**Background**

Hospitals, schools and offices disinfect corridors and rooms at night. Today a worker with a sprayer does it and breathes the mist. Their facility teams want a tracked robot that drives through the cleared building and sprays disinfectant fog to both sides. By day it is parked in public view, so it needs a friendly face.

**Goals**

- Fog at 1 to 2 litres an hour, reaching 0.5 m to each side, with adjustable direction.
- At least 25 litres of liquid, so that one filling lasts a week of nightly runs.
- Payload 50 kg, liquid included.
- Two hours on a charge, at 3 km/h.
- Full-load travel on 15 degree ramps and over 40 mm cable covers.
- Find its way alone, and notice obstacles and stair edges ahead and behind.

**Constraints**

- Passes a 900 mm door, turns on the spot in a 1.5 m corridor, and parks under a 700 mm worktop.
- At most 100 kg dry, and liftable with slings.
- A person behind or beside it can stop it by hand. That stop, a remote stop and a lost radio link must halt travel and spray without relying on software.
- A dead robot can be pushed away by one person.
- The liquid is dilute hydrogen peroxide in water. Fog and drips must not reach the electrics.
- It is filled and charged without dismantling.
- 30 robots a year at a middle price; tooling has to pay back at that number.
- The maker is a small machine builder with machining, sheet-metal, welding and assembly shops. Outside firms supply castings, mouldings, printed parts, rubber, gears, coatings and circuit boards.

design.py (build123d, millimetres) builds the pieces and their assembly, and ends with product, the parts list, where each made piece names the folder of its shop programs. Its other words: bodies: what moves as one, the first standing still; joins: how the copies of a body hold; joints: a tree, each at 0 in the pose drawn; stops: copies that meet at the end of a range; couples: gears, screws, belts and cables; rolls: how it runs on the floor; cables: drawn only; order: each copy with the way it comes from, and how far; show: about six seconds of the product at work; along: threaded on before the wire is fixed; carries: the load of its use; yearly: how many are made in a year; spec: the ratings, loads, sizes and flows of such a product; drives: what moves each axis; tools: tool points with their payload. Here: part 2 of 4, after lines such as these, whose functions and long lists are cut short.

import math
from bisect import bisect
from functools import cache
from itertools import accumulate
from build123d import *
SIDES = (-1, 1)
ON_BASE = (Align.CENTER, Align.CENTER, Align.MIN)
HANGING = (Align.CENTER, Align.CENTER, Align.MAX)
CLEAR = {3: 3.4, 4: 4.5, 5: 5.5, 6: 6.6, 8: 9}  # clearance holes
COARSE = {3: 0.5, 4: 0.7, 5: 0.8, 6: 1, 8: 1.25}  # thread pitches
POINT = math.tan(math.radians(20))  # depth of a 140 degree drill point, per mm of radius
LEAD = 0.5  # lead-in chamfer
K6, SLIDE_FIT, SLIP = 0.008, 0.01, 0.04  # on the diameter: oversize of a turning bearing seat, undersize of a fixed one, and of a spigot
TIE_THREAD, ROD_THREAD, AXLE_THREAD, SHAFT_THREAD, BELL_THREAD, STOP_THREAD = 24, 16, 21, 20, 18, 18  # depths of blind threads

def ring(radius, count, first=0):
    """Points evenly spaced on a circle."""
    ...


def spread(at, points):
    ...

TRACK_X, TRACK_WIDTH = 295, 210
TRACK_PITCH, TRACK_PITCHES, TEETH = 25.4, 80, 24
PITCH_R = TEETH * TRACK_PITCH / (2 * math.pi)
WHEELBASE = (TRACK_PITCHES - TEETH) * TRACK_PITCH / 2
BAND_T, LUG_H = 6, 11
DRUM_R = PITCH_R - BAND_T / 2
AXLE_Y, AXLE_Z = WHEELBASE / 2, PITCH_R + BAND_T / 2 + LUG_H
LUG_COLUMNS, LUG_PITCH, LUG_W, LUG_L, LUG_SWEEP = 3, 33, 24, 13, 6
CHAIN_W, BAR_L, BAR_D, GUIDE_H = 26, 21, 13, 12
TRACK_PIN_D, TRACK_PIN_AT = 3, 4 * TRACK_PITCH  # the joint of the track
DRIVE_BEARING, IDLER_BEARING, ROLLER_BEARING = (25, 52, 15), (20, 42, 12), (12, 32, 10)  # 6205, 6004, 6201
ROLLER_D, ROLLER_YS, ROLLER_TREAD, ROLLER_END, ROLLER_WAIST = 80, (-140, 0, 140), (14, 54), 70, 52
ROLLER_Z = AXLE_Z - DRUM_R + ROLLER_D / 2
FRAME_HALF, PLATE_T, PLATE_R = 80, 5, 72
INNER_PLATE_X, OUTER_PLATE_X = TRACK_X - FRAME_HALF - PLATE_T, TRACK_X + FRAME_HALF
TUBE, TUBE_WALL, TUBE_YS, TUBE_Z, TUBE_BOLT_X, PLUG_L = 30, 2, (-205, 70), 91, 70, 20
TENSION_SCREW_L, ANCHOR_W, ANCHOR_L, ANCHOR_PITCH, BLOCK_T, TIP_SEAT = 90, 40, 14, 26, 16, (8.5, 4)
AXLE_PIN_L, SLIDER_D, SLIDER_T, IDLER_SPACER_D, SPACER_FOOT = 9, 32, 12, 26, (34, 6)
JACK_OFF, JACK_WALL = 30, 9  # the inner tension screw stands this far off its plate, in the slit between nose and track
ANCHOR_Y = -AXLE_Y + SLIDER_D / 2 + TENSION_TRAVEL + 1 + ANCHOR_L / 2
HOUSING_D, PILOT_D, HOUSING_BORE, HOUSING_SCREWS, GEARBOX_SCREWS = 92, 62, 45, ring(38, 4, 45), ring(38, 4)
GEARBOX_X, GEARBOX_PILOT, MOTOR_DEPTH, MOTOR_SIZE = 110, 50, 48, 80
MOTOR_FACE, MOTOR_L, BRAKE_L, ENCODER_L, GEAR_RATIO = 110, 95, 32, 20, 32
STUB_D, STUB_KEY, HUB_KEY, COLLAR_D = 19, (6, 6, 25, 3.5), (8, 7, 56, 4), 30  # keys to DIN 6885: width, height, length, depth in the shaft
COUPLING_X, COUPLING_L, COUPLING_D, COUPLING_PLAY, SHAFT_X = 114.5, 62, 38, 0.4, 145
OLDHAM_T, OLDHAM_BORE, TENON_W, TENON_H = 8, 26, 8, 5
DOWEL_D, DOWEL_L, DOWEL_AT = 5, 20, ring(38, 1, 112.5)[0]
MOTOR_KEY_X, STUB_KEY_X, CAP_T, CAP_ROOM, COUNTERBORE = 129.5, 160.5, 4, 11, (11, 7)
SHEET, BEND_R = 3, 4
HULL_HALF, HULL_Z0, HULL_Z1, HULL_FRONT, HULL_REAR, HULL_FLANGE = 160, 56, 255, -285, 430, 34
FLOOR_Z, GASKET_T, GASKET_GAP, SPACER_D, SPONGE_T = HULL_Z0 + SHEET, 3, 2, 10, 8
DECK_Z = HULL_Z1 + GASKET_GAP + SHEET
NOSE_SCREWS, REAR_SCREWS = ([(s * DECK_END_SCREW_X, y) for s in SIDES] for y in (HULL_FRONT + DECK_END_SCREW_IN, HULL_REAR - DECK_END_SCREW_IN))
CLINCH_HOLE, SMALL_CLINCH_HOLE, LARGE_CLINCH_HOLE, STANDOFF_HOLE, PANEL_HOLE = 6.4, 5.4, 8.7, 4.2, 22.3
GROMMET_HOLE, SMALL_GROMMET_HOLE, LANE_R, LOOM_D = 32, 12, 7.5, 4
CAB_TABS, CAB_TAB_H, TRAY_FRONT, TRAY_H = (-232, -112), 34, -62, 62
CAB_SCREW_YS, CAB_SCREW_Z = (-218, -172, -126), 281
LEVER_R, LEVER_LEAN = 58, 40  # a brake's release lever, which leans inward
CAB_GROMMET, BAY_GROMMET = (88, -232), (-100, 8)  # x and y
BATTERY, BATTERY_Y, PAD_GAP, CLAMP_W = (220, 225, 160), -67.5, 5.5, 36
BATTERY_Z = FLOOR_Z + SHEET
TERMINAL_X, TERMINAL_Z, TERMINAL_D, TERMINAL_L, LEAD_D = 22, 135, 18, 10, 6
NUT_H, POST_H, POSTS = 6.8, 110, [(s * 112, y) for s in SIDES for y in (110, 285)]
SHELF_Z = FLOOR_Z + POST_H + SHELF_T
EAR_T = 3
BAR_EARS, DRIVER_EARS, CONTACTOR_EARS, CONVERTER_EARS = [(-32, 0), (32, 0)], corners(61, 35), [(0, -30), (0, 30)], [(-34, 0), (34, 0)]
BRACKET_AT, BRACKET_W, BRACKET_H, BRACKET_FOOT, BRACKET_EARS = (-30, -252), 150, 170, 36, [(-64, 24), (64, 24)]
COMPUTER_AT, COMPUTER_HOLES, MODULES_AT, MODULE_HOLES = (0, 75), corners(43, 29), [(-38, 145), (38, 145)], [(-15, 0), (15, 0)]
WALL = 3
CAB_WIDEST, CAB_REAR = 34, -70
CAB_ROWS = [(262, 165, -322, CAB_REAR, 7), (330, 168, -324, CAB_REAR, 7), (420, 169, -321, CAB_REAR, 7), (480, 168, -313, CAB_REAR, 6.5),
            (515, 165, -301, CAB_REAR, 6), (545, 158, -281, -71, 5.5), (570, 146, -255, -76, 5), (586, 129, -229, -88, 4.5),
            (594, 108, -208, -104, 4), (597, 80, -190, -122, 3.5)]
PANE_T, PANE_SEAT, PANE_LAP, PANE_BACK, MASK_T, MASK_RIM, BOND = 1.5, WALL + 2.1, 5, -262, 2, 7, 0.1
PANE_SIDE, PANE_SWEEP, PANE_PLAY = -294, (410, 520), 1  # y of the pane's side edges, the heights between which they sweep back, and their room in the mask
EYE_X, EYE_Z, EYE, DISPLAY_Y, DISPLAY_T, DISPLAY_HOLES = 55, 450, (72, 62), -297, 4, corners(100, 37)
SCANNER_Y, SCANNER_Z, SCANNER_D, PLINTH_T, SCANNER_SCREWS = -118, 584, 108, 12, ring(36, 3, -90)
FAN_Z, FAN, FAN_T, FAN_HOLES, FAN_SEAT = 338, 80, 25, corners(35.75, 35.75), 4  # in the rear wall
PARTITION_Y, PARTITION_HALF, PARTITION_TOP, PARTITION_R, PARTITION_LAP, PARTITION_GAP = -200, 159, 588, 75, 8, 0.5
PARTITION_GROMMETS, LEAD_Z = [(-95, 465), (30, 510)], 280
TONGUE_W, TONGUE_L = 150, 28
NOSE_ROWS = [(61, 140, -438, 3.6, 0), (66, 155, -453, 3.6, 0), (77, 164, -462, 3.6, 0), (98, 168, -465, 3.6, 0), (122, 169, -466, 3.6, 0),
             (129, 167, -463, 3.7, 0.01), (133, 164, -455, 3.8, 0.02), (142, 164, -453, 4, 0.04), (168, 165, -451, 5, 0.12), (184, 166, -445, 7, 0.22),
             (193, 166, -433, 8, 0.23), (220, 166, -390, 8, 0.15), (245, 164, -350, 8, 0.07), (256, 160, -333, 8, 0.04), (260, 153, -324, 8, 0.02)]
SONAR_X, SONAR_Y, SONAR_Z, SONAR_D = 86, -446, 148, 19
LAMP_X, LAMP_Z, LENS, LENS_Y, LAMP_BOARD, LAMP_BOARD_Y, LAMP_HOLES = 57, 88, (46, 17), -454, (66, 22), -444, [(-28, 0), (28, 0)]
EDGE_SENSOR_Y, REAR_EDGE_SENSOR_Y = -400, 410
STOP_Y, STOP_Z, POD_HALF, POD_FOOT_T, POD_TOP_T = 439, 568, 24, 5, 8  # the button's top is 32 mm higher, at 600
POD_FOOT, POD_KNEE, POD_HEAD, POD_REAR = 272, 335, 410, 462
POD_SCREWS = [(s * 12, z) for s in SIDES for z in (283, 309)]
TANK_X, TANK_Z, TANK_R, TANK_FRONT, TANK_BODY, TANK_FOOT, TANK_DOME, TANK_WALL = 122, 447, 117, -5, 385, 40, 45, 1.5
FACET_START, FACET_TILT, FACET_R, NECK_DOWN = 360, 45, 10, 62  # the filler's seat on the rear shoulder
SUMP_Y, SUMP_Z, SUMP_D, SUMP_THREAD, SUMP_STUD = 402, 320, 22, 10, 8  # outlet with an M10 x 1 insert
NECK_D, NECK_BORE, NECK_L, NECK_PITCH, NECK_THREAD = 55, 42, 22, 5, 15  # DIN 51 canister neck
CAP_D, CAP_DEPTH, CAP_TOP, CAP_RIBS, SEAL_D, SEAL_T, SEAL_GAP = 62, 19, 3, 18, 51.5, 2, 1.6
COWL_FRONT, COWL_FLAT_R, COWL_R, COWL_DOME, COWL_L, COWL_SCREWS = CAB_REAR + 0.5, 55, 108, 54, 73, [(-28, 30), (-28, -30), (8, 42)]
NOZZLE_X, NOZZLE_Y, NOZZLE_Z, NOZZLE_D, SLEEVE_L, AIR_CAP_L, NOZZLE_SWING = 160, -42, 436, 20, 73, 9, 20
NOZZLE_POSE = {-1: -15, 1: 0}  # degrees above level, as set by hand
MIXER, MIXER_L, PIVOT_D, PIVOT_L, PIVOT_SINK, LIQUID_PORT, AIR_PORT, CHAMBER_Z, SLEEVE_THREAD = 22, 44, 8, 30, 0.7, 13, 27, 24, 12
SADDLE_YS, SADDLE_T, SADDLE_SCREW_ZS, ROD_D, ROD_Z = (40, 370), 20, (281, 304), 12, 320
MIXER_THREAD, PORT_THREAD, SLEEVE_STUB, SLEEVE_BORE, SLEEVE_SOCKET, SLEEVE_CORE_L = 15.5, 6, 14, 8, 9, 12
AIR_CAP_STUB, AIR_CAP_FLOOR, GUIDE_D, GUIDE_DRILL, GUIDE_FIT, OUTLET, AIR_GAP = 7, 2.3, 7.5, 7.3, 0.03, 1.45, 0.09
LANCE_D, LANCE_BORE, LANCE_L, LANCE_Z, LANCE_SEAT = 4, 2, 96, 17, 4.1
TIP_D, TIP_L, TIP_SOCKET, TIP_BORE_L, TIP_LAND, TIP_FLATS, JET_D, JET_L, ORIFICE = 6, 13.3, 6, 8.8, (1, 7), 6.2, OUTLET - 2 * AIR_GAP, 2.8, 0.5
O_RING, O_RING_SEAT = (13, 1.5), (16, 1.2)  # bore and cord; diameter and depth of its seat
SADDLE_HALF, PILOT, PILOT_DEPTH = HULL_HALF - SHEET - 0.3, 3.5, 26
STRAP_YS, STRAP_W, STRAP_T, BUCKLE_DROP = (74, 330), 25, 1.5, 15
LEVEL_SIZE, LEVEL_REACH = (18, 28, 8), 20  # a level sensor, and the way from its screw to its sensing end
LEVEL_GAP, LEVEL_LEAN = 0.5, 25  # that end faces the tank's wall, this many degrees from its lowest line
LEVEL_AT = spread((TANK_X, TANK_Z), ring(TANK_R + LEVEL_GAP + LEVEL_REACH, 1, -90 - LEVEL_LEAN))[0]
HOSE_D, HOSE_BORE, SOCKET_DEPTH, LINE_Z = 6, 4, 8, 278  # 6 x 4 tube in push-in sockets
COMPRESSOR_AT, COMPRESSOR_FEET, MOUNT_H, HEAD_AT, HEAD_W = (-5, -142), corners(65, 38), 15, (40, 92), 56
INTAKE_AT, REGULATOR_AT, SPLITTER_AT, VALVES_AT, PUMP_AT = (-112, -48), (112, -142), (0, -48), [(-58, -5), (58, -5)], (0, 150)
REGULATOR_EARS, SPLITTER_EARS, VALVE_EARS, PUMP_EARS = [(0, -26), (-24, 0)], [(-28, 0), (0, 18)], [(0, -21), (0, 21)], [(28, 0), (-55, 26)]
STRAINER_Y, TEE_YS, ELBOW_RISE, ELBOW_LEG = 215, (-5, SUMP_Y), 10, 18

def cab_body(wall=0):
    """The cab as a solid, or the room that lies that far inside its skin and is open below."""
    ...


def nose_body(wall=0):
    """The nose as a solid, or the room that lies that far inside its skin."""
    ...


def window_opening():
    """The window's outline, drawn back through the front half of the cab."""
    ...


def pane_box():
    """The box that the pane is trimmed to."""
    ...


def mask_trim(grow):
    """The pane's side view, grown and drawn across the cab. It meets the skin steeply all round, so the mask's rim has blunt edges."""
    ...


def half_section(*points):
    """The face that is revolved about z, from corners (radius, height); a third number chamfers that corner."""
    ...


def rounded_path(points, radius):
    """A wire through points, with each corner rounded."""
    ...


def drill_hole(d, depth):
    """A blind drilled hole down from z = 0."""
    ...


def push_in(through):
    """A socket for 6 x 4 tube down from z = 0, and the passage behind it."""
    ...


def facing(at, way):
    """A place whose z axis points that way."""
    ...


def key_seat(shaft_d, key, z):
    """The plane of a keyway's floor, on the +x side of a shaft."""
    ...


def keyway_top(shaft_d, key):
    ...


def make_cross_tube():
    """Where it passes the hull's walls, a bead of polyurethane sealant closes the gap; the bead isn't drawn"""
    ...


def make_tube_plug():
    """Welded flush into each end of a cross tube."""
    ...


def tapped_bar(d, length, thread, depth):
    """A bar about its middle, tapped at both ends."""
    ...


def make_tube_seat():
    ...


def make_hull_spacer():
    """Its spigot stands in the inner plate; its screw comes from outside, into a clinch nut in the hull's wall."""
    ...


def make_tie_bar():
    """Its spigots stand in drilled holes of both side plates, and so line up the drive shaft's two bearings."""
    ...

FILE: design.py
# ---------------------------------------------------------------- Shells


def make_nose():
    """Bonnet and bumper in one. It butts on the front bulkhead, and is screwed on by a tongue over the deck and one under the floor."""
    floor, back = NOSE_ROWS[0][0], Plane.XZ.offset(-HULL_FRONT)
    with BuildPart() as lamp_housings:
        with BuildSketch(Plane.XZ.offset(-LAMP_BOARD_Y)):
            with Locations(*[(s * LAMP_X, LAMP_Z) for s in SIDES]):
                RectangleRounded(LAMP_BOARD[0] + 2, LAMP_BOARD[1] + 2, 3)
        extrude(amount=30)
        add(nose_body(WALL / 2), mode=Mode.INTERSECT)
    with BuildPart() as nose:
        add(nose_body())
        add(nose_body(WALL), mode=Mode.SUBTRACT)
        add(lamp_housings.part)
        with BuildSketch(back):
            with Locations((0, 155)):
                RectangleRounded(210, 166, 15)
        extrude(amount=WALL + 1, mode=Mode.SUBTRACT)
        with BuildSketch(Plane.XY.offset(DECK_Z), Plane.XY.offset(HULL_Z0 - WALL)):
            with Locations((0, HULL_FRONT)):
                RectangleRounded(TONGUE_W, 2 * TONGUE_L, 6)
            with Locations(*NOSE_SCREWS):
                Circle(3, mode=Mode.SUBTRACT)
        extrude(amount=WALL)
        for z0, z1 in ((HULL_Z0 - 1, floor + 1), (DECK_Z - 2, DECK_Z + 1)):
            with Locations((0, HULL_FRONT - 1, z0)):
                Box(TONGUE_W - 4, TONGUE_L - 4, z1 - z0, align=(Align.CENTER, Align.MAX, Align.MIN))
        with Locations(*[facing((s * SONAR_X, SONAR_Y, SONAR_Z), (0, -1, 0)) for s in SIDES]):
            Cylinder(SONAR_D / 2 + 3, 12, align=HANGING)
            Cylinder(SONAR_D / 2 + 2, 12, align=ON_BASE, mode=Mode.SUBTRACT)
            Hole(SONAR_D / 2 + 0.3, 13)
        with Locations(facing((0, EDGE_SENSOR_Y, floor), (0, 0, -1))):
            Cylinder(SONAR_D / 2 + 3, 12, align=HANGING)
            Hole(SONAR_D / 2 + 0.3, 13)
        for y, grow in ((LENS_Y, 0.8), (LAMP_BOARD_Y, -3)):
            with BuildSketch(Plane.XZ.offset(-y)):
                with Locations(*[(s * LAMP_X, LAMP_Z) for s in SIDES]):
                    RectangleRounded(LENS[0] + grow, LENS[1] + grow, 5 + grow / 2)
            extrude(amount=30, mode=Mode.SUBTRACT)
        with Locations(*[facing((s * LAMP_X + x, LAMP_BOARD_Y, LAMP_Z), (0, 1, 0)) for s in SIDES for x, _ in LAMP_HOLES]):
            Hole(2, 7.5)
    return nose.part


def make_lamp_lens():
    with BuildPart() as lens:
        with BuildSketch():
            RectangleRounded(*LENS, 5)
        extrude(amount=3)
    return lens.part


def arch(lap=0):
    """The partition's outline, or the opening that lies that far inside it; x runs across the robot and y up."""
    with BuildSketch() as outline:
        with Locations((0, DECK_Z + PARTITION_GAP)):
            Rectangle(2 * (PARTITION_HALF - lap), PARTITION_TOP - lap - DECK_Z - PARTITION_GAP, align=(Align.CENTER, Align.MIN))
        fillet(outline.vertices().group_by(Axis.Y)[-1], PARTITION_R - lap)
        with Locations(*[(s * HULL_HALF, DECK_Z) for s in SIDES]):
            Rectangle(2 * (SHEET + BEND_R + lap), 2 * (CAB_TAB_H + 1 + lap), mode=Mode.SUBTRACT)
    return outline.sketch


def make_cab_partition():
    """Bonded on the cab's rib, it keeps the compressor's cooling air, which carries fog, out of the front room with the computer and the display."""
    with BuildPart() as partition:
        with BuildSketch():
            add(arch())
            with Locations(*[(spread(CAB_GROMMET, lanes(6))[lane][0], DECK_Z) for lane in (1, 5)]):
                SlotCenterToCenter(2 * (LEAD_Z - DECK_Z), LOOM_D + 1, rotation=90, mode=Mode.SUBTRACT)
            with Locations(*PARTITION_GROMMETS):
                Circle(SMALL_GROMMET_HOLE / 2, mode=Mode.SUBTRACT)
        extrude(amount=SHEET)
    return partition.part


def make_cab():
    """Open below. It has a seat for the scanner behind the crown of its roof, and a rib for the partition; between the cowls are the fan's inlet and the outlet slots."""
    seat, rib_face = SCANNER_D / 2 + 1, Plane.XZ.offset(SHEET - PARTITION_Y)
    with BuildPart() as rib:
        with BuildSketch(rib_face):
            with Locations((0, CAB_ROWS[0][0])):
                Rectangle(400, 400, align=(Align.CENTER, Align.MIN))
            add(arch(PARTITION_LAP), mode=Mode.SUBTRACT)
            with Locations(*[(s * (HULL_HALF - SHEET), DECK_Z) for s in SIDES]):
                Rectangle(2 * BEND_R, 2 * (CAB_TAB_H + 1), mode=Mode.SUBTRACT)
        extrude(amount=WALL)
        add(cab_body(WALL / 2), mode=Mode.INTERSECT)
    with BuildPart() as collar:
        with Locations((0, SCANNER_Y, SCANNER_Z - PLINTH_T + 1)):
            Cylinder(seat + WALL, 30, align=ON_BASE)
        add(cab_body(WALL / 2), mode=Mode.INTERSECT)
    with BuildPart() as cab:
        add(cab_body())
        with Locations((0, SCANNER_Y, SCANNER_Z - PLINTH_T)):
            Cone(seat - 18, seat - 0.5, 30, align=HANGING)
        add(cab_body(WALL), mode=Mode.SUBTRACT)
        add(collar.part)
        add(rib.part)
        with Locations((0, SCANNER_Y, SCANNER_Z)):
            Cylinder(seat - 0.5, PLINTH_T, align=HANGING)
            Cylinder(seat, 30, align=ON_BASE, mode=Mode.SUBTRACT)
            Hole(8, PLINTH_T)
            with Locations(*SCANNER_SCREWS):
                Hole(CLEAR[3] / 2, PLINTH_T)
        add(window_opening(), mode=Mode.SUBTRACT)
        with Locations(*[facing((s * (HULL_HALF + 0.3), y, CAB_SCREW_Z), (s, 0, 0)) for s in SIDES for y in CAB_SCREW_YS]):
            Cylinder(8, 4, align=ON_BASE)
            Hole(CLEAR[5] / 2, 10)
            with Locations((0, 0, 3.2)):
                Cylinder(5.5, 10, align=ON_BASE, mode=Mode.SUBTRACT)
        with Locations(*[facing((s * (TANK_X + x), COWL_FRONT, TANK_Z + z), (0, 1, 0)) for s in SIDES for x, z in COWL_SCREWS]):
            Cylinder(7, 14, align=HANGING)
            Hole(3, 11)
        with Locations(facing((0, COWL_FRONT, FAN_Z), (0, 1, 0))):
            Box(FAN + 2, FAN + 2, FAN_SEAT, align=HANGING)
            with Locations(*FAN_HOLES):
                Hole(CLEAR[4] / 2, FAN_SEAT + 1)
        with BuildSketch(Plane.XZ.offset(-CAB_REAR - 1)):
            for z in range(-32, 33, 8):
                with Locations((0, FAN_Z + z)):
                    SlotOverall(2 * math.sqrt((FAN / 2 - 2) ** 2 - z ** 2), 5)
            with Locations(*[(0, 440 + 10 * k) for k in range(5)]):
                SlotOverall(90, 5)
            with Locations(*[(x, LINE_Z - 12) for x, _ in (INTAKE_AT, REGULATOR_AT)]):
                SlotOverall(40, 14, rotation=90)  # for the air hoses
        extrude(amount=10, mode=Mode.SUBTRACT)
    return cab.part


def make_window():
    """Tinted and hot-formed from 2 mm sheet; its trimmed edges lie behind the cab's skin."""
    with BuildPart() as window:
        add(cab_body(PANE_SEAT - PANE_T))
        add(pane_box(), mode=Mode.INTERSECT)
        add(cab_body(PANE_SEAT), mode=Mode.SUBTRACT)
    return window.part


def make_face_mask():
    """Black, bonded behind the cab's opening: it is the window's seat and carries the eye display."""
    with BuildPart() as bosses:
        with Locations(*[facing((x, DISPLAY_Y, EYE_Z + z), (0, 1, 0)) for x, z in DISPLAY_HOLES]):
            Cylinder(4.5, 30, align=HANGING)
        add(cab_body(PANE_SEAT + MASK_T / 2), mode=Mode.INTERSECT)
    with BuildPart() as pocket:
        add(mask_trim(PANE_PLAY))
        add(cab_body(PANE_SEAT + BOND), mode=Mode.SUBTRACT)
    with BuildPart() as mask:
        add(cab_body(WALL + BOND))
        add(mask_trim(MASK_RIM), mode=Mode.INTERSECT)
        add(cab_body(PANE_SEAT + BOND + MASK_T), mode=Mode.SUBTRACT)
        add(pocket.part, mode=Mode.SUBTRACT)
        add(bosses.part)
        with BuildSketch(Plane.XZ.offset(-DISPLAY_Y)):
            with Locations(*[(s * EYE_X, EYE_Z) for s in SIDES]):
                RectangleRounded(EYE[0] + 1, EYE[1] + 1, 16.5)
        extrude(amount=30, mode=Mode.SUBTRACT)
        with Locations(*[facing((x, DISPLAY_Y, EYE_Z + z), (0, 1, 0)) for x, z in DISPLAY_HOLES]):
            Hole(2, 5)
    return mask.part


def make_right_cowl():
    """A dome about y that cups the foot of a tank and hides a nozzle's swivel; its flat front lies on y = 0."""
    pivot = (NOZZLE_X - TANK_X, NOZZLE_Y - COWL_FRONT - MIXER / 2, NOZZLE_Z - TANK_Z)
    with BuildPart() as cowl:
        for wall, mode in ((0, Mode.ADD), (WALL, Mode.SUBTRACT)):
            with BuildSketch():
                with BuildLine():
                    dome = EllipticalCenterArc((COWL_FLAT_R, COWL_DOME), COWL_R - COWL_FLAT_R - wall, COWL_DOME - wall, start_angle=-90, arc_size=90)
                    Polyline(dome @ 1, (COWL_R - wall, COWL_L), (0, COWL_L), (0, wall), dome @ 0)
                make_face()
            revolve(axis=Axis.Y, mode=mode)
        with Locations(facing(pivot, (0, 1, 0))):
            Cylinder(11, pivot[1] - 1, align=HANGING)
            CounterBoreHole(3.5, PIVOT_D / 2 + 0.2, PIVOT_SINK, 14)
        with Locations(*[facing((x, WALL, z), (0, 1, 0)) for x, z in COWL_SCREWS]):
            Hole(CLEAR[5] / 2, WALL)
        with BuildSketch(Plane.YZ.offset(COWL_FLAT_R + 5)):
            with Locations((NOZZLE_Y - COWL_FRONT, pivot[2])):
                SlotOverall(74, NOZZLE_D + 3, rotation=90)
        extrude(amount=60, mode=Mode.SUBTRACT)
        with BuildSketch(Plane.XY.offset(-60)):
            with Locations((-32, 40)):
                SlotOverall(44, 26)  # way for two hoses
        extrude(amount=-60, mode=Mode.SUBTRACT)
    return cowl.part


def make_left_cowl():
    with BuildPart() as cowl:
        add(make_right_cowl())
        mirror(about=Plane.YZ, mode=Mode.REPLACE)
    return cowl.part


def make_stop_pod():
    """Holds the stop button face up behind the tanks, where a palm strikes it from the rear or from either side. Open below and in front."""
    front, rear, inside = 2 * STOP_Y - POD_REAR, POD_REAR - WALL, HULL_REAR + POD_FOOT_T
    with BuildPart() as pod:
        with BuildSketch(Plane.YZ) as profile:
            Polygon((HULL_REAR, POD_FOOT), (POD_REAR, POD_FOOT), (POD_REAR, STOP_Z), (front, STOP_Z), (front, POD_HEAD), (HULL_REAR, POD_KNEE), align=None)
            fillet(profile.vertices().group_by(Axis.Y)[-1], WALL)
        extrude(amount=POD_HALF, both=True)
        with BuildSketch(Plane.YZ):
            Polygon((inside, POD_FOOT), (rear, POD_FOOT), (rear, STOP_Z - POD_TOP_T), (front, STOP_Z - POD_TOP_T), (front, POD_KNEE), (inside, POD_KNEE), align=None)
        extrude(amount=POD_HALF - WALL, both=True, mode=Mode.SUBTRACT)
        with Locations(facing((0, STOP_Y, STOP_Z - POD_TOP_T), DOWN)):
            CounterBoreHole(PANEL_HOLE / 2, 18, POD_TOP_T - SHEET, POD_TOP_T)
        with Locations(*[facing((x, POD_REAR, z), AFT) for x, z in POD_SCREWS]):
            CounterBoreHole(CLEAR[5] / 2, 5.5, WALL, POD_REAR - HULL_REAR)
    return pod.part


# ---------------------------------------------------------------- Cradle and nozzles


def make_saddle():
    """Drawn flat: x across the robot, y up from the deck."""
    side, seat = SADDLE_HALF, TANK_Z - DECK_Z
    half = [(side - 6, 0), (side, 6), (side, TRAY_H + 4), (200, 90), (200, 125)]
    with BuildPart() as saddle:
        with BuildSketch() as outline:
            Polygon(*half, *[(-x, y) for x, y in half[::-1]], align=None)
            fillet([v for v in outline.vertices() if abs(v.Y - TRAY_H - 4) < 0.1], 10)
            with Locations(*[(s * TANK_X, seat) for s in SIDES]):
                Circle(TANK_R, mode=Mode.SUBTRACT)
            with Locations((0, 26)):
                RectangleRounded(190, 32, 10, mode=Mode.SUBTRACT)
            with Locations(*[(s * TANK_X, ROD_Z - DECK_Z) for s in SIDES]):
                Circle(CLEAR[6] / 2, mode=Mode.SUBTRACT)
            with Locations(*[(s * LEVEL_AT[0], LEVEL_AT[1] - DECK_Z) for s in SIDES]):
                Circle(PILOT / 2, mode=Mode.SUBTRACT)
        extrude(amount=SADDLE_T / 2, both=True)
        with Locations(*[facing((s * side, z - DECK_Z, 0), (s, 0, 0)) for s in SIDES for z in SADDLE_SCREW_ZS]):
            add(drill_hole(PILOT, PILOT_DEPTH), mode=Mode.SUBTRACT)
    return saddle.part


def make_strap_rod():
    return tapped_bar(ROD_D, SADDLE_YS[1] - SADDLE_YS[0] - SADDLE_T, 6, ROD_THREAD)


def make_nozzle_body():
    """Swivels about y. Liquid comes in from +x behind the lance, air from -x into the chamber round it."""
    core, seat, feed = (SLEEVE_THREAD - 1) / 2, LANCE_SEAT / 2, 1.5
    ring_r, ring_z, thread_z = O_RING_SEAT[0] / 2, MIXER_L - O_RING_SEAT[1], MIXER_L - MIXER_THREAD
    with BuildPart() as body:
        with BuildSketch(Plane.XZ):
            with Locations((0, (MIXER_L - MIXER / 2) / 2)):
                RectangleRounded(MIXER, MIXER_L + MIXER / 2, 2)
            Circle(PIVOT_D / 2 + 0.025, mode=Mode.SUBTRACT)
        extrude(amount=MIXER / 2, both=True)
        revolve(half_section((0, MIXER_L), (ring_r, MIXER_L), (ring_r, ring_z), (SLEEVE_THREAD / 2, ring_z), (SLEEVE_THREAD / 2, thread_z), (core, thread_z),
                             (core, CHAMBER_Z), (seat, CHAMBER_Z), (seat, LANCE_Z), (feed, LANCE_Z), (feed, LIQUID_PORT - 3), (0, LIQUID_PORT - 3 - feed * POINT)),
                Axis.Z, mode=Mode.SUBTRACT)
        with Locations(facing((MIXER / 2, 0, LIQUID_PORT), (1, 0, 0))):
            Hole(2.5, PORT_THREAD)
            add(drill_hole(5 - COARSE[5], MIXER / 2), mode=Mode.SUBTRACT)
        with Locations(facing((-MIXER / 2, 0, AIR_PORT), (-1, 0, 0))):
            Hole(2.5, MIXER / 2)
    return body.part


def make_nozzle_lance():
    """4 x 1 tube that carries the liquid along the sleeve, to where the air is fast."""
    with BuildPart() as lance:
        with BuildSketch():
            Circle(LANCE_D / 2)
            Circle(LANCE_BORE / 2, mode=Mode.SUBTRACT)
        extrude(amount=LANCE_L)
    return lance.part


def make_nozzle_tip():
    """Brazed on the lance. Its land slides in the air cap's reamed bore and centres the jet in the outlet; the air passes by two flats.
    Its orifice also shares the pump's flow evenly between the two sides."""
    seat, bore, orifice, land = LANCE_SEAT / 2, LANCE_BORE / 2, ORIFICE / 2, (GUIDE_D - GUIDE_FIT) / 2
    with BuildPart() as tip:
        revolve(half_section((seat, -TIP_SOCKET), (TIP_D / 2, -TIP_SOCKET, 0.3), (TIP_D / 2, TIP_LAND[0]), (land, TIP_LAND[0], 0.3), (land, TIP_LAND[1]),
                             (JET_D / 2, TIP_L - JET_L), (JET_D / 2, TIP_L), (orifice, TIP_L),
                             (orifice, TIP_BORE_L + (bore - orifice) * POINT), (bore, TIP_BORE_L), (bore, 0), (seat, 0)), Axis.Z)
        Box(TIP_FLATS, 2 * GUIDE_D, 4 * TIP_L, mode=Mode.INTERSECT)
    return tip.part


def threaded_stub(length):
    """Corners of an M12 x 1 stub with its relief, under a shoulder of the nozzle's diameter on z = 0."""
    r = SLEEVE_THREAD / 2
    return (r, -length, 0.8), (r, -2), (r - 0.8, -2), (r - 0.8, 0), (NOZZLE_D / 2, 0, LEAD)


def make_nozzle_sleeve():
    """Carries the air round the lance, from the body to the air cap."""
    r, bore, seat, seat_z = SLEEVE_THREAD / 2, SLEEVE_BORE / 2, O_RING_SEAT[0] / 2, SLEEVE_L - O_RING_SEAT[1]
    thread_z, core_z = SLEEVE_L - SLEEVE_SOCKET, SLEEVE_L - SLEEVE_CORE_L
    with BuildPart() as tube:
        revolve(half_section((bore, -SLEEVE_STUB), *threaded_stub(SLEEVE_STUB), (NOZZLE_D / 2, SLEEVE_L, 0.3), (seat, SLEEVE_L), (seat, seat_z), (r, seat_z),
                             (r, thread_z), (r - 0.5, thread_z), (r - 0.5, core_z), (bore, core_z)), Axis.Z)
    return tube.part


def make_air_cap():
    """Unscrews for cleaning. The tip's jet stands through its outlet, so air and liquid meet outside and neither throttles the other:
    at 2 bar the ring round the jet passes 11 L/min of free air, half of what the compressor gives."""
    guide, drilled, floor = GUIDE_D / 2, GUIDE_DRILL / 2, AIR_CAP_L - AIR_CAP_FLOOR
    with BuildPart() as air_cap:
        revolve(half_section((guide, -AIR_CAP_STUB, 0.4), *threaded_stub(AIR_CAP_STUB), (NOZZLE_D / 2, AIR_CAP_L, 2), (OUTLET / 2, AIR_CAP_L),
                             (OUTLET / 2, floor + (drilled - OUTLET / 2) * POINT), (drilled, floor), (drilled, floor - 1), (guide, floor - 1)), Axis.Z)
    return air_cap.part


# ---------------------------------------------------------------- Standard parts

HEADS = {"ISO4762": {3: (5.5, 3, 2.5), 4: (7, 4, 3), 5: (8.5, 5, 4), 6: (10, 6, 5), 8: (13, 8, 6)},  # across, high, key
         "ISO7380": {4: (7.6, 2.2, 2.5), 5: (9.5, 2.75, 3), 6: (10.5, 3.3, 4), 8: (14, 4.4, 5)},
         "ISO4017": {8: (13, 5.3, 0)},
         "TAPPING": {4.8: (9.1, 4, 2.5)}}
SCREWS = {"Tube bolt": ("ISO4017", 8, 70), "Gearbox screw": ("ISO4762", 6, 50), "Housing screw": ("ISO4762", 6, 70), "Tie screw": ("ISO7380", 8, 20),
          "Spacer screw": ("ISO4762", 6, 70), "Pod screw": ("ISO7380", 5, 12),
          "Plate screw": ("ISO7380", 8, 20), "Axle screw": ("ISO7380", 6, 16), "Anchor screw": ("ISO7380", 6, 20), "Wheel screw": ("ISO4762", 6, 60),
          "Shaft screw": ("ISO7380", 8, 20), "Cap screw": ("ISO7380", 6, 25), "Lock bolt": ("ISO4017", 8, 25),
          "Shell screw": ("ISO4762", 5, 10), "Deck screw": ("ISO7380", 5, 12), "Cab screw": ("ISO7380", 5, 10), "Post screw": ("ISO7380", 5, 12),
          "Hatch screw": ("ISO7380", 5, 12), "Upper nose screw": ("ISO7380", 5, 16), "Lower nose screw": ("ISO7380", 5, 10), "Fan screw": ("ISO7380", 4, 35),
          "Shelf screw": ("ISO4762", 4, 8), "Fitting screw": ("ISO4762", 4, 8), "Board screw": ("ISO4762", 3, 6), "Module screw": ("ISO4762", 3, 8),
          "Scanner screw": ("ISO4762", 3, 18), "Mount screw": ("ISO4762", 5, 10), "Rod screw": ("ISO4762", 6, 35), "Saddle screw": ("TAPPING", 4.8, 25)}


def make_screw(standard, d, length):
    across, high, key = HEADS[standard][d]
    with BuildPart() as screw:
        revolve(half_section((0, -length), (d / 2, -length, d / 10), (d / 2, 0), (0, 0)), Axis.Z)
        if standard == "ISO4017":
            with BuildSketch():
                RegularPolygon(across / 2, 6, major_radius=False)
            extrude(amount=high)
        else:
            crown = [(across / 2, high, d / 10)] if standard == "ISO4762" else [(across / 2, 0.15 * high), (0.42 * across, 0.58 * high), (0.24 * across + 0.4, high)]
            revolve(half_section((0, 0), (across / 2, 0), *crown, (0, high)), Axis.Z)
            with BuildSketch(Plane.XY.offset(high)):
                RegularPolygon(key / 2, 6, major_radius=False)
            extrude(amount=-0.55 * high, mode=Mode.SUBTRACT)
    return screw.part


def make_nut(d, across, high):
    with BuildPart() as nut:
        with BuildSketch():
            RegularPolygon(across / 2, 6, major_radius=False)
            Circle(d / 2, mode=Mode.SUBTRACT)
        extrude(amount=high)
    return nut.part


def make_ring(bore, outside, z0, z1):
    """Washers, inserts, standoffs, seals and bearing rings."""
    with BuildPart() as part:
        revolve(half_section((bore / 2, z0), (outside / 2, z0), (outside / 2, z1), (bore / 2, z1)), Axis.Z)
    return part.part


def make_bearing(bore, outside, width):
    """The inner and the outer ring."""
    race = bore + 0.32 * (outside - bore)
    return make_ring(bore, race, 0, width), make_ring(race + 0.3, outside, 0, width)


def make_circlip(groove_d, _, thickness, reach):
    """As it lies in its groove; the lugs are left out"""
    root = groove_d / 2
    with BuildPart() as clip:
        revolve(half_section((root, 0), (root + reach, 0), (root + reach, thickness), (root, thickness)), Axis.Z, 335)
    return clip.part


def make_turned(*points):
    """A bought part that is round, from its half section."""
    with BuildPart() as part:
        revolve(half_section(*points), Axis.Z)
    return part.part


def make_o_ring(bore, cord):
    with BuildPart() as o_ring:
        Torus((bore + cord) / 2, cord / 2)
    return o_ring.part


def lanes(ways):
    return ring(LANE_R if ways > 1 else 0, ways, 90)


def make_grommet(ways, d=GROMMET_HOLE):
    """A slit rubber plug that seals and grips each cable in a hole of its own."""
    hole = d / 2
    with BuildPart() as grommet:
        revolve(half_section((0, -SHEET - 2), (hole + 0.3, -SHEET - 2), (hole + 1.2, -SHEET), (hole, -SHEET), (hole, 0), (hole + 3, 0), (hole + 3, 2), (0, 2)), Axis.Z)
        with Locations(*lanes(ways)):
            Hole(LOOM_D / 2)
    return grommet.part


def make_key(width, height, length, _):
    with BuildPart() as key:
        with BuildSketch():
            SlotOverall(length - 0.1, width - 0.02)
        extrude(amount=height)
    return key.part


def make_pivot_screw():
    """Shoulder screw to ISO 7379, 8 x 30 with an M6 thread; the shoulder's end is on z = 0."""
    top = PIVOT_L + 5.5
    with BuildPart() as screw:
        revolve(half_section((0, -11), (3, -11, 0.6), (3, 0), (PIVOT_D / 2, 0), (PIVOT_D / 2, PIVOT_L), (6.5, PIVOT_L), (6.5, top, 0.6), (0, top)), Axis.Z)
        with BuildSketch(Plane.XY.offset(top)):
            RegularPolygon(2, 6, major_radius=False)
        extrude(amount=-3, mode=Mode.SUBTRACT)
    return screw.part


# ---------------------------------------------------------------- Bought units


def track_place(s):
    """The place at length s along a track's pitch line, from the top of the sprocket forward: y runs along it, z points out."""
    lap, s = divmod(s, WHEELBASE + math.pi * PITCH_R)
    turn = math.degrees(max(s - WHEELBASE, 0) / PITCH_R)
    return Rot(180 * lap, 0, 0) * Pos(0, AXLE_Y - min(s, WHEELBASE), 0) * Rot(turn, 0, 0) * Pos(0, 0, PITCH_R)


def make_track_band():
    """One rubber half of a track, with three columns of chevron blocks."""
    with BuildPart() as lug:
        with BuildSketch(Plane.XY.offset(1)):
            Polygon(*[(x * LUG_W / 2, y * LUG_L / 2 + (abs(x) - 0.5) * LUG_SWEEP) for x, y in ((-1, -1), (0, -1), (1, -1), (1, 1), (0, 1), (-1, 1))], align=None)
        extrude(amount=BAND_T / 2 + LUG_H - 1)
    with BuildPart() as band:
        with BuildSketch(Plane.YZ):
            SlotCenterToCenter(WHEELBASE, 2 * DRUM_R + 2 * BAND_T)
            SlotCenterToCenter(WHEELBASE, 2 * DRUM_R, mode=Mode.SUBTRACT)
        extrude(amount=(TRACK_WIDTH - CHAIN_W) / 4, both=True)
        add([track_place(k * TRACK_PITCH) * Pos((c - 1) * LUG_PITCH, 0, 0) * lug.part for k in range(TRACK_PITCHES) for c in range(LUG_COLUMNS)])
        add(track_place(TRACK_PIN_AT) * make_track_pin(), mode=Mode.SUBTRACT)
    return band.part

def make_track_chain():
    with BuildPart() as chain:
        with BuildSketch(Plane.YZ.offset(BAR_L / 2), Plane.YZ.offset(-CHAIN_W / 2)):
            SlotCenterToCenter(WHEELBASE, 2 * PITCH_R + BAR_D + 1)
            SlotCenterToCenter(WHEELBASE, 2 * (DRUM_R - GUIDE_H), mode=Mode.SUBTRACT)
        extrude(amount=(CHAIN_W - BAR_L) / 2)
        with Locations(*[track_place(k * TRACK_PITCH) for k in range(TRACK_PITCHES)]):
            Cylinder(BAR_D / 2, BAR_L + 2, rotation=(0, 90, 0))
        add(track_place(TRACK_PIN_AT) * make_track_pin(), mode=Mode.SUBTRACT)
    return chain.part


def make_track_pin():
    """Closes the track, through the hinge lacing of both bands and the chain's connecting link; the lacing isn't drawn"""
    with BuildPart() as pin:
        Cylinder(TRACK_PIN_D / 2, TRACK_WIDTH, rotation=(0, 90, 0))
    return pin.part


def make_coupling():
    """A keyed hub of an Oldham coupling, which floats between two shoulders and passes torque only."""
    bore, face = STUB_D / 2 + 0.02, (COUPLING_L - OLDHAM_T) / 2 - 0.05
    top = face + TENON_H - 0.2
    with BuildPart() as hub:
        revolve(half_section((bore, 0, 1), (COUPLING_D / 2, 0, 1), (COUPLING_D / 2, top), (OLDHAM_BORE / 2, top), (OLDHAM_BORE / 2, face), (bore, face, 1)), Axis.Z)
        with Locations(*[Rot(0, 0, 45) * Pos(0, s * (TENON_W + COUPLING_D) / 2, face) for s in SIDES]):
            Box(COUPLING_D, COUPLING_D, TENON_H, align=ON_BASE, mode=Mode.SUBTRACT)
        Box(keyway_top(STUB_D, STUB_KEY), STUB_KEY[0], face, align=(Align.MIN, Align.CENTER, Align.MIN), mode=Mode.SUBTRACT)
    return hub.part


def make_coupling_disc():
    with BuildPart() as disc:
        with BuildSketch():
            Circle(COUPLING_D / 2)
            Circle(OLDHAM_BORE / 2, mode=Mode.SUBTRACT)
        extrude(amount=OLDHAM_T / 2, both=True)
        with Locations(*[Pos(0, 0, s * (OLDHAM_T - TENON_H) / 2) * Rot(0, 0, -45 * s) for s in SIDES]):
            Box(COUPLING_D + 2, TENON_W + 0.04, TENON_H, mode=Mode.SUBTRACT)
    return disc.part


def motor_axis(distance):
    """A place on the gearmotor's motor axis, that far from its output axis; z points away from the gearbox."""
    return Pos(0, -distance, -MOTOR_DEPTH) * Rot(90, 0, 0)


def make_gearbox():
    """The output flange lies on z = 0; the bevel stage sits in the cube and the planetary stage in the barrel."""
    back = -MOTOR_DEPTH - 36
    with BuildPart() as case:
        with BuildSketch(Plane.XY.offset(back)):
            RectangleRounded(MOTOR_SIZE, MOTOR_SIZE, 8)
        extrude(amount=72)
        Cylinder(HOUSING_D / 2, 14, align=HANGING)
        Cylinder((GEARBOX_PILOT - SLIP) / 2, 3, align=ON_BASE)
        with Locations(motor_axis(MOTOR_FACE)):
            Cylinder(35, MOTOR_FACE - 30, align=HANGING)
            Box(MOTOR_SIZE, MOTOR_SIZE, 15, align=HANGING)
            Cylinder(7.1, MOTOR_FACE, align=HANGING, mode=Mode.SUBTRACT)
        revolve(half_section((0, back + 6), (12.55, back + 6), (12.55, -32.1), (30.1, -32.1), (30.1, -19.9),
                             (12.55, -19.9), (12.55, 3), (0, 3)), Axis.Z, mode=Mode.SUBTRACT)
        with Locations(*GEARBOX_SCREWS):
            Hole(3, 12)
    return case.part


def make_gearbox_output():
    collar = COUPLING_X - GEARBOX_X - COUPLING_PLAY
    with BuildPart() as shaft:
        revolve(half_section((0, -77.9), (12.5, -77.9), (12.5, -32), (30, -32), (30, -20), (12.5, -20), (12.5, collar), (STUB_D / 2, collar),
                             (STUB_D / 2, SHAFT_X - GEARBOX_X - 1, 1), (0, SHAFT_X - GEARBOX_X - 1)), Axis.Z)
        with BuildSketch(key_seat(STUB_D, STUB_KEY, MOTOR_KEY_X - GEARBOX_X)):
            SlotOverall(STUB_KEY[2], STUB_KEY[0])
        extrude(amount=STUB_KEY[1], mode=Mode.SUBTRACT)
    return shaft.part


def make_motor_stator():
    with BuildPart() as stator:
        with BuildSketch() as outline:
            Rectangle(MOTOR_SIZE, MOTOR_SIZE)
            chamfer(outline.vertices(), 10)
        extrude(amount=MOTOR_L)
        with Locations((0, MOTOR_SIZE / 2, 55)):
            Box(28, 16, 34, align=(Align.CENTER, Align.MIN, Align.CENTER))
        revolve(half_section((0, 0), (7.05, 0), (7.05, 14.9), (22.4, 14.9), (22.4, 80.1), (5.05, 80.1), (5.05, MOTOR_L), (0, MOTOR_L)), Axis.Z, mode=Mode.SUBTRACT)
    return stator.part


def make_motor_rotor():
    """From the gearbox's input, through the magnets and the brake's hub, to the encoder."""
    end = MOTOR_L + BRAKE_L + ENCODER_L - 5
    return make_turned((0, 13.5 - MOTOR_FACE), (7, 13.5 - MOTOR_FACE), (7, 15), (22, 15), (22, 80), (5, 80), (5, end), (0, end))


def make_motor_brake():
    """With its hand release toward +x: a lug for the Bowden cable's sheath, and the lever that the wire pulls."""
    with BuildPart() as brake:
        with BuildSketch():
            Circle(38)
            Circle(5.1, mode=Mode.SUBTRACT)
        extrude(amount=BRAKE_L)
        with BuildSketch(Plane.XY, Plane.XY.offset(BRAKE_L - 10)):
            with Locations((LEVER_R - 12, 0)):
                SlotCenterToCenter(24, 10)
        extrude(amount=4)
        with Locations((LEVER_R, 0)):
            Cylinder(1, BRAKE_L - 8, align=ON_BASE)
    return brake.part


def make_case(size, ears, lugs=(), ports=()):
    """A bought unit's case on z = 0, with ears for M4 screws. lugs: centre and size of what stands on it; ports: place, direction and depth of tube sockets."""
    with BuildPart() as case:
        with BuildSketch():
            RectangleRounded(size[0], size[1], 3)
        extrude(amount=size[2])
        for x, y in ears:
            with BuildSketch():
                with Locations((x / 2, y) if x else (0, y / 2)):
                    SlotCenterToCenter(abs(x or y), 11, rotation=0 if x else 90)
                with Locations((x, y)):
                    Circle(CLEAR[4] / 2, mode=Mode.SUBTRACT)
            extrude(amount=EAR_T)
        for at, lug in lugs:
            with Locations(at):
                Box(*lug, align=ON_BASE) if len(lug) == 3 else Cylinder(lug[0] / 2, lug[1], align=ON_BASE)
        for at, way, depth in ports:
            with Locations(facing(at, way)):
                add(push_in(depth), mode=Mode.SUBTRACT)
    return case.part


def make_module(size, holes):
    """A cased module with M3 threads in its back, which lies on z = 0."""
    with BuildPart() as module:
        with BuildSketch():
            RectangleRounded(size[0], size[1], 4)
        extrude(amount=size[2])
        with BuildSketch(Plane.XY.offset(size[2])):
            with GridLocations(6, 1, int(size[0] // 12), 1):
                Rectangle(2, size[1] * 0.6)
        extrude(amount=-size[2] / 5, mode=Mode.SUBTRACT)
        with Locations(*holes):
            Cylinder(1.5, 7, align=ON_BASE, mode=Mode.SUBTRACT)
    return module.part


def make_battery():
    with BuildPart() as battery:
        with BuildSketch():
            RectangleRounded(BATTERY[0], BATTERY[1], 8)
        extrude(amount=BATTERY[2])
        fillet(battery.edges().group_by(Axis.Z)[0], 5)
        with Locations(*[facing((s * TERMINAL_X, BATTERY[1] / 2, TERMINAL_Z), AFT) for s in SIDES]):
            Cylinder(TERMINAL_D / 2, TERMINAL_L, align=ON_BASE)
    return battery.part


def make_terminal_boot():
    """Stretched by 3% over a battery post, it also covers the lug; the lead leaves toward -y."""
    post, top = (TERMINAL_D - 0.6) / 2, TERMINAL_L + 6
    with BuildPart() as boot:
        revolve(half_section((post, 0), (post + 3, 0), (post + 3, top, 2), (0, top), (0, top - 3), (post, top - 3)), Axis.Z)
        with Locations(facing((0, -post - 3, TERMINAL_L / 2), FORE)):
            Hole(LEAD_D / 2, 6)
    return boot.part


def make_eye_display():
    with BuildPart() as display:
        with BuildSketch():
            RectangleRounded(214, 88, 4)
            with Locations(*DISPLAY_HOLES):
                Circle(CLEAR[3] / 2, mode=Mode.SUBTRACT)
        extrude(amount=-DISPLAY_T)
    return display.part


def make_eye():
    with BuildPart() as eye:
        with BuildSketch():
            RectangleRounded(*EYE, 16)
        extrude(amount=8)
    return eye.part


def make_scanner_base():
    r = SCANNER_D / 2
    with BuildPart() as base:
        revolve(half_section((0, 0), (r, 0), (r, 15), (r - 3, 19), (40, 21), (39, 19), (6.05, 19), (6.05, 12.1), (15, 12.1), (15, 5.9), (0, 5.9)), Axis.Z)
        with Locations(*SCANNER_SCREWS):
            Cylinder(1.5, 8, align=ON_BASE, mode=Mode.SUBTRACT)
    return base.part


def make_scanner_head():
    with BuildPart() as head:
        revolve(half_section((0, 6), (14.8, 6), (14.8, 12), (6, 12), (6, 19.5), (38, 19.5), (37, 28), (33, 31), (0, 31)), Axis.Z)
        with Locations(*[facing((s * 11, 38, 24), (0, 1, 0)) for s in SIDES]):
            Hole(3, 8)
    return head.part


def make_compressor():
    """Motor, crankcase, cylinder and head on a base plate."""
    x, z = HEAD_AT
    with BuildPart() as compressor:
        with BuildSketch():
            RectangleRounded(146, 92, 6)
            with Locations(*COMPRESSOR_FEET):
                Circle(CLEAR[5] / 2, mode=Mode.SUBTRACT)
        extrude(amount=4)
        with Locations((-25, 0, 33)):
            Cylinder(30, 92, rotation=(0, 90, 0))
        with Locations((x, 0, 0)):
            Box(46, 56, 66, align=ON_BASE)
            Cylinder(21, z, align=ON_BASE)
            with Locations((0, 0, z)):
                Box(HEAD_W, HEAD_W, 24)
        with Locations(*[facing((x + s * HEAD_W / 2, 0, z), (s, 0, 0)) for s in SIDES]):
            add(push_in(HEAD_W / 2 + 1), mode=Mode.SUBTRACT)
    return compressor.part


def make_fan():
    """Frame and potted motor of an 80 mm fan, whose inlet lies on z = 0; blades are left out"""
    with BuildPart() as fan:
        with BuildSketch():
            RectangleRounded(FAN, FAN, 4)
            Circle(FAN / 2 - 2, mode=Mode.SUBTRACT)
            with Locations(*FAN_HOLES):
                Circle(2.15, mode=Mode.SUBTRACT)
        extrude(amount=FAN_T)
        with Locations((0, 0, FAN_T)):
            Cylinder(17, 22, align=HANGING)
            for turn in (45, -45):
                Box(FAN - 2, 5, 3, rotation=(0, 0, turn), align=HANGING)
    return fan.part


def make_inline(d, ports):
    """A tee or strainer: a barrel toward each of its tube sockets."""
    with BuildPart() as fitting:
        Sphere(d / 2 + 1)
        for at in ports:
            with Locations(facing(at, at)):
                Cylinder(d / 2, Vector(at).length, align=HANGING)
        for at in ports:
            with Locations(facing(at, at)):
                add(push_in(Vector(at).length + 1), mode=Mode.SUBTRACT)
    return fitting.part


def make_elbow(d, stud):
    """A threaded stud toward -z, and a swivelling socket toward +x."""
    r, body = d / 2, d / 2 + 2.5
    with BuildPart() as elbow:
        revolve(half_section((0, -stud), (r, -stud), (r, 0), (body, 0), (body, ELBOW_RISE + 6.5, 1), (0, ELBOW_RISE + 6.5)), Axis.Z)
        with Locations(facing((ELBOW_LEG, 0, ELBOW_RISE), (1, 0, 0))):
            Cylinder(4.8, ELBOW_LEG, align=HANGING)
            add(push_in(ELBOW_LEG), mode=Mode.SUBTRACT)
        with Locations((0, 0, ELBOW_RISE + 2)):
            Cylinder(1.2, ELBOW_RISE + 2 + stud, align=HANGING, mode=Mode.SUBTRACT)
    return elbow.part


def make_hose(points, bend=3 * HOSE_D):
    path = rounded_path(points, bend) if len(points) > 2 else Wire([Edge.make_line(*points)])
    with BuildPart() as hose:
        with BuildSketch(Plane(points[0], z_dir=Vector(points[1]) - Vector(points[0]))):
            Circle(HOSE_D / 2)
            Circle(HOSE_BORE / 2, mode=Mode.SUBTRACT)
        sweep(path=path)
    return hose.part


def filler():
    """The root of a tank's filler neck, with z along the neck."""
    return Pos(0, FACET_START, TANK_R) * Rot(-FACET_TILT, 0, 0) * Pos(0, NECK_DOWN, 0)


def tank_body(wall):
    """A tank as a solid, or the room inside its wall."""
    r, seat = TANK_R - wall, Plane(filler() * Pos(0, 0, -wall))
    grooves = [(r - deep, y - TANK_FRONT + way * (STRAP_W / 2 + 0.3 + 1.5 * (not deep) + wall))
               for y in STRAP_YS for way, deep in ((-1, 0), (-1, STRAP_T), (1, STRAP_T), (1, 0))]
    with BuildPart() as body:
        with BuildSketch():
            with BuildLine():
                foot = TangentArc((TANK_R - TANK_FOOT, wall), (r, TANK_FOOT), tangent=(1, 0))
                dome = EllipticalCenterArc((0, TANK_BODY), r, TANK_DOME - wall, start_angle=0, arc_size=90)
                Polyline(foot @ 1, *grooves, dome @ 0)
                Polyline(dome @ 1, (0, wall), foot @ 0)
            make_face()
        revolve(axis=Axis.Y)
        split(bisect_by=seat, keep=Keep.BOTTOM)
        fillet(body.faces().filter_by(seat)[0].edges(), FACET_R - wall)
    return body.part


def make_tank():
    """Lies along y with its foot on y = 0, and has a shallow groove for each strap. It is filled in place through the neck on its rear
    shoulder, and drains from the sump under its lowest line, inside the drip tray."""
    sump, lip = (0, SUMP_Y - TANK_FRONT, SUMP_Z - TANK_Z), CAP_DEPTH - SEAL_GAP - NECK_THREAD + 1
    with BuildPart() as tank:
        add(tank_body(0))
        with Locations(filler()):
            add(make_turned((0, -6), (NECK_D / 2, -6), (NECK_D / 2, NECK_L - lip), (NECK_D / 2 - 3, NECK_L - lip), (NECK_D / 2 - 3, NECK_L), (0, NECK_L)))
        with Locations(sump):
            Cylinder(SUMP_D / 2, 60, align=ON_BASE)
        add(tank_body(TANK_WALL), mode=Mode.SUBTRACT)
        with Locations(filler() * Pos(0, 0, NECK_L)):
            Hole(NECK_BORE / 2, NECK_L + 6)
        with Locations(facing((0, sump[1], sump[2] + 60), UP)):
            CounterBoreHole(SUMP_THREAD / 2, SUMP_D / 2 - 3, 60 - SUMP_STUD, 60)
    return tank.part


def make_tank_cap():
    """A moulded cap with grip ribs, a bead that keeps its seal in, and a membrane that lets gas out and air in."""
    bead, groove, top = (NECK_D - NECK_PITCH) / 2, SEAL_D / 2 + 0.25, CAP_DEPTH + CAP_TOP
    with BuildPart() as cap:
        revolve(half_section((0, CAP_DEPTH), (groove, CAP_DEPTH), (groove, CAP_DEPTH - SEAL_T - 0.3), (bead, CAP_DEPTH - SEAL_T - 0.3), (bead, NECK_THREAD),
                             (NECK_D / 2, NECK_THREAD), (NECK_D / 2, 0), (CAP_D / 2, 0), (CAP_D / 2, top, 1), (9, top), (8, top + 2), (0, top + 2)), Axis.Z)
        with PolarLocations(CAP_D / 2, CAP_RIBS):
            Cylinder(1.8, top - 2, align=ON_BASE)
        with Locations((0, 0, top + 2)):
            Hole(1.5, 2)
    return cap.part


def make_strap():
    """Webbing round a tank and the rod under it; its cam buckle lies toward -x, on the tank's open outer flank."""
    drop, big, small = TANK_Z - ROD_Z, TANK_R - STRAP_T, ROD_D / 2
    lean = math.asin((big - small) / drop)
    with BuildPart() as strap:
        for t, mode in ((STRAP_T, Mode.ADD), (0, Mode.SUBTRACT)):
            a, b = (Vector(math.cos(lean), -math.sin(lean)) * (r + t) + Vector(0, y) for r, y in ((big, 0), (small, -drop)))
            with BuildSketch():
                with BuildLine():
                    ThreePointArc(a, (0, big + t), (-a.X, a.Y))
                    ThreePointArc(b, (0, -drop - small - t), (-b.X, b.Y))
                    Line(a, b)
                    Line((-a.X, a.Y), (-b.X, b.Y))
                make_face()
            extrude(amount=STRAP_W / 2, both=True, mode=mode)
        for start, size in ((big + 0.5, (7, 30, STRAP_W - 2)), (TANK_R + 0.5, (4, 34, STRAP_W + 6))):
            with PolarLocations(start, 1, 180 + BUCKLE_DROP):
                Box(*size, align=(Align.MIN, Align.CENTER, Align.CENTER))
    return strap.part


def make_level_sensor():
    """Its end toward +y senses the liquid through the tank's wall; the lead leaves the other end."""
    with BuildPart() as sensor:
        with BuildSketch():
            with Locations((0, LEVEL_REACH)):
                RectangleRounded(*LEVEL_SIZE[:2], 3, align=(Align.CENTER, Align.MAX))
            Circle(2.6, mode=Mode.SUBTRACT)
        extrude(amount=LEVEL_SIZE[2])
    return sensor.part


# ---------------------------------------------------------------- Places

BATTERY_TOP, TUBE_TOP = BATTERY_Z + BATTERY[2], TUBE_Z + TUBE / 2
PIVOT_Y = NOZZLE_Y - MIXER / 2 - PIVOT_SINK
UP, DOWN, FORE, AFT = (0, 0, 1), (0, 0, -1), (0, -1, 0), (0, 1, 0)
FLIP, FLAT_SIDEWAYS = Rot(180, 0, 0), Plane.YZ.location
TO_FRONT, TO_REAR = Rot(90, 0, 0), Rot(-90, 0, 0)  # z of the piece points that way


def out(s, x, y, z):
    """A place x from the middle on side s, whose z axis points outward."""
    return Pos(s * x, y, z) * Rot(0, 90 * s, 0)


def rear_axle(s, x=0):
    return out(s, x, AXLE_Y, AXLE_Z)


def front_axle(s, x):
    return out(s, x, -AXLE_Y, AXLE_Z)


def wheels(s):
    return [rear_axle(s, TRACK_X), front_axle(s, TRACK_X)]


def rollers(s):
    return [out(s, TRACK_X, y, ROLLER_Z) for y in ROLLER_YS]


def ends(place, distance):
    """Two places that far along the place's z axis, the inner one first, each pointing away from it."""
    return [place * FLIP * Pos(0, 0, distance), place * Pos(0, 0, distance)]


def plate_faces(s, y, z):
    """On the outside of both side plates of a track, pointing away from it, with x upward."""
    return [Plane((s * (TRACK_X + k * (FRAME_HALF + PLATE_T)), y, z), x_dir=UP, z_dir=(s * k, 0, 0)).location for k in SIDES]


def tension_screws(s):
    """The inner one, whose head looks forward, and the outer one, whose head looks aft."""
    return [Pos(s * (INNER_PLATE_X - JACK_OFF), ANCHOR_Y - ANCHOR_L / 2 + TIP_SEAT[1] - TENSION_SCREW_L, AXLE_Z) * TO_FRONT,
            Pos(s * (OUTER_PLATE_X + PLATE_T + BLOCK_T / 2), -AXLE_Y + SLIDER_D / 2 + TENSION_SCREW_L, AXLE_Z) * TO_REAR]


def motor(s, distance=0):
    return rear_axle(s, GEARBOX_X) * motor_axis(MOTOR_FACE + distance)


def motor_brake(s):
    return motor(s, MOTOR_L) * Rot(0, 0, -90 - s * (90 - LEVER_LEAN))


def nozzle(s):
    """The swivel of a nozzle: z along the jet, x downward."""
    return Pos(s * NOZZLE_X, NOZZLE_Y, NOZZLE_Z) * Rot(0, s * (90 - NOZZLE_POSE[s]), 0) * Rot(0, 0, 90 - 90 * s)


def nozzle_elbows(s):
    return [nozzle(s) * Plane((k * MIXER / 2, 0, z), x_dir=DOWN, z_dir=(k, 0, 0)).location for k, z in ((1, LIQUID_PORT), (-1, AIR_PORT))]


def cap(s):
    return Pos(s * TANK_X, TANK_FRONT, TANK_Z) * filler() * Pos(0, 0, NECK_L + SEAL_GAP - CAP_DEPTH)


def sump(s):
    """Under a tank: z points down, x inward."""
    return Plane((s * TANK_X, SUMP_Y, SUMP_Z), x_dir=(-s, 0, 0), z_dir=DOWN).location


def level_seat(s):
    """On the front saddle's rear face: y points at the tank's axis."""
    return Pos(s * LEVEL_AT[0], SADDLE_YS[0] + SADDLE_T / 2, LEVEL_AT[1]) * Rot(0, s * LEVEL_LEAN, 0) * TO_REAR * Rot(0, 0, 180)


def on_deck(at, z=0):
    return Pos(*at, DECK_Z + z)


def on_shelf(at, z=0):
    return Pos(*at, SHELF_Z + z)


def on_bracket(at, y=0):
    return Pos(BRACKET_AT[0] + at[0], BRACKET_AT[1] + y, DECK_Z + at[1])


def panel(at):
    return Pos(at[0], HULL_REAR, at[1]) * TO_REAR


LINE = LINE_Z - DECK_Z
TEE_ARM, STRAINER_ARM, VALVE_HALF, PUMP_HALF, INTAKE_HALF = 20, 25, 15, 22, 13
GRIP, HEAD_X, HEAD_Z = SOCKET_DEPTH, COMPRESSOR_AT[0] + HEAD_AT[0], DECK_Z + MOUNT_H + HEAD_AT[1]
HOSES = {
    "Tank hose": {s: [(s * (TANK_X - ELBOW_LEG + GRIP), SUMP_Y, SUMP_Z - ELBOW_RISE), (s * 82, SUMP_Y, SUMP_Z - ELBOW_RISE),
                      (s * 50, SUMP_Y, LINE_Z), (s * (TEE_ARM - GRIP), SUMP_Y, LINE_Z)] for s in SIDES},
    "Suction hose": [(0, TEE_YS[1] - TEE_ARM + GRIP, LINE_Z), (0, STRAINER_Y + STRAINER_ARM - GRIP, LINE_Z)],
    "Strainer hose": [(0, STRAINER_Y - STRAINER_ARM + GRIP, LINE_Z), (0, PUMP_AT[1] + PUMP_HALF - GRIP, LINE_Z)],
    "Pump hose": [(0, PUMP_AT[1] - PUMP_HALF + GRIP, LINE_Z), (0, TEE_YS[0] + TEE_ARM - GRIP, LINE_Z)],
    "Valve hose": [(TEE_ARM - GRIP, 0, 0), (VALVES_AT[1][0] - VALVE_HALF + GRIP, 0, 0)],
    "Intake hose": [(HEAD_X - HEAD_W / 2 + GRIP, COMPRESSOR_AT[1], HEAD_Z), (INTAKE_AT[0], COMPRESSOR_AT[1], HEAD_Z), (INTAKE_AT[0], COMPRESSOR_AT[1], LINE_Z),
                    (INTAKE_AT[0], INTAKE_AT[1] - INTAKE_HALF + GRIP, LINE_Z)],
    "Compressor hose": [(HEAD_X + HEAD_W / 2 - GRIP, COMPRESSOR_AT[1], HEAD_Z), (*REGULATOR_AT, HEAD_Z), (*REGULATOR_AT, DECK_Z + 50 - GRIP)],
    "Air hose": [(REGULATOR_AT[0], REGULATOR_AT[1] + 18 - GRIP, LINE_Z), (REGULATOR_AT[0], SPLITTER_AT[1], LINE_Z), (SPLITTER_AT[0] + 20 - GRIP, SPLITTER_AT[1], LINE_Z)],
}

if __name__ == "__main__":
    screw = {name: make_screw(*size) for name, size in SCREWS.items()}
    nut, clinch_nut = make_nut(8, 13, NUT_H), make_turned((2.5, -0.9), (3.2, -0.9), (3.2, 0), (4.35, 0), (4.35, 2), (2.5, 2))
    small_clinch_nut, gasket_spacer = make_turned((2, -0.9), (2.7, -0.9), (2.7, 0), (3.95, 0), (3.95, 2), (2, 2)), make_ring(5.3, SPACER_D, 0, GASKET_GAP)
    large_clinch_nut = make_turned((3, -0.9), (4.35, -0.9), (4.35, 0), (5.5, 0), (5.5, 4), (3, 4))
    dowel = make_turned((0, 0), (DOWEL_D / 2, 0, LEAD), (DOWEL_D / 2, DOWEL_L, LEAD), (0, DOWEL_L))
    fan_nut = make_nut(4, 7, 3.2) + make_ring(4, 6.4, 3.2, 5)
    insert, small_insert, pivot_insert = make_ring(5, 6, -8, 0), make_ring(3, 4, -4, 0), make_ring(6, 7, -12, 0)
    drive_inner, drive_outer = make_bearing(*DRIVE_BEARING)
    idler_inner, idler_outer = make_bearing(*IDLER_BEARING)
    roller_inner, roller_outer = make_bearing(*ROLLER_BEARING)
    grommet, small_grommet, o_ring = make_grommet(5), make_grommet(1, SMALL_GROMMET_HOLE), make_o_ring(*O_RING)
    sensor = make_turned((0, -20), (SONAR_D / 2, -20), (SONAR_D / 2, 0), (SONAR_D / 2 + 1.7, 0), (SONAR_D / 2 + 1.7, 2, 0.8), (8, 2), (7.5, 1.5), (0, 1.5))
    barrel = [(0, -16), (11, -16), (11, 0)]
    contacts = make_turned((0, -44), (17, -44, 2), (17, -SHEET), (11, -SHEET), (11, -17), (0, -17))
    tee = make_inline(12, [(TEE_ARM, 0, 0), (-TEE_ARM, 0, 0), (0, TEE_ARM, 0)])
    valve = make_case((2 * VALVE_HALF, 26, 26), VALVE_EARS, [((0, 0, 26), (24, 26, 28))], [((s * VALVE_HALF, 0, LINE), (s, 0, 0), 16) for s in SIDES])
    converter = make_case((56, 46, 22), CONVERTER_EARS, [((s * 18, 0, 22), (10, 20, 8)) for s in SIDES])
    module = make_module((44, 30, 14), MODULE_HOLES)
    tube, plug, seat, spacer, tie = make_cross_tube(), make_tube_plug(), make_tube_seat(), make_hull_spacer(), make_tie_bar()
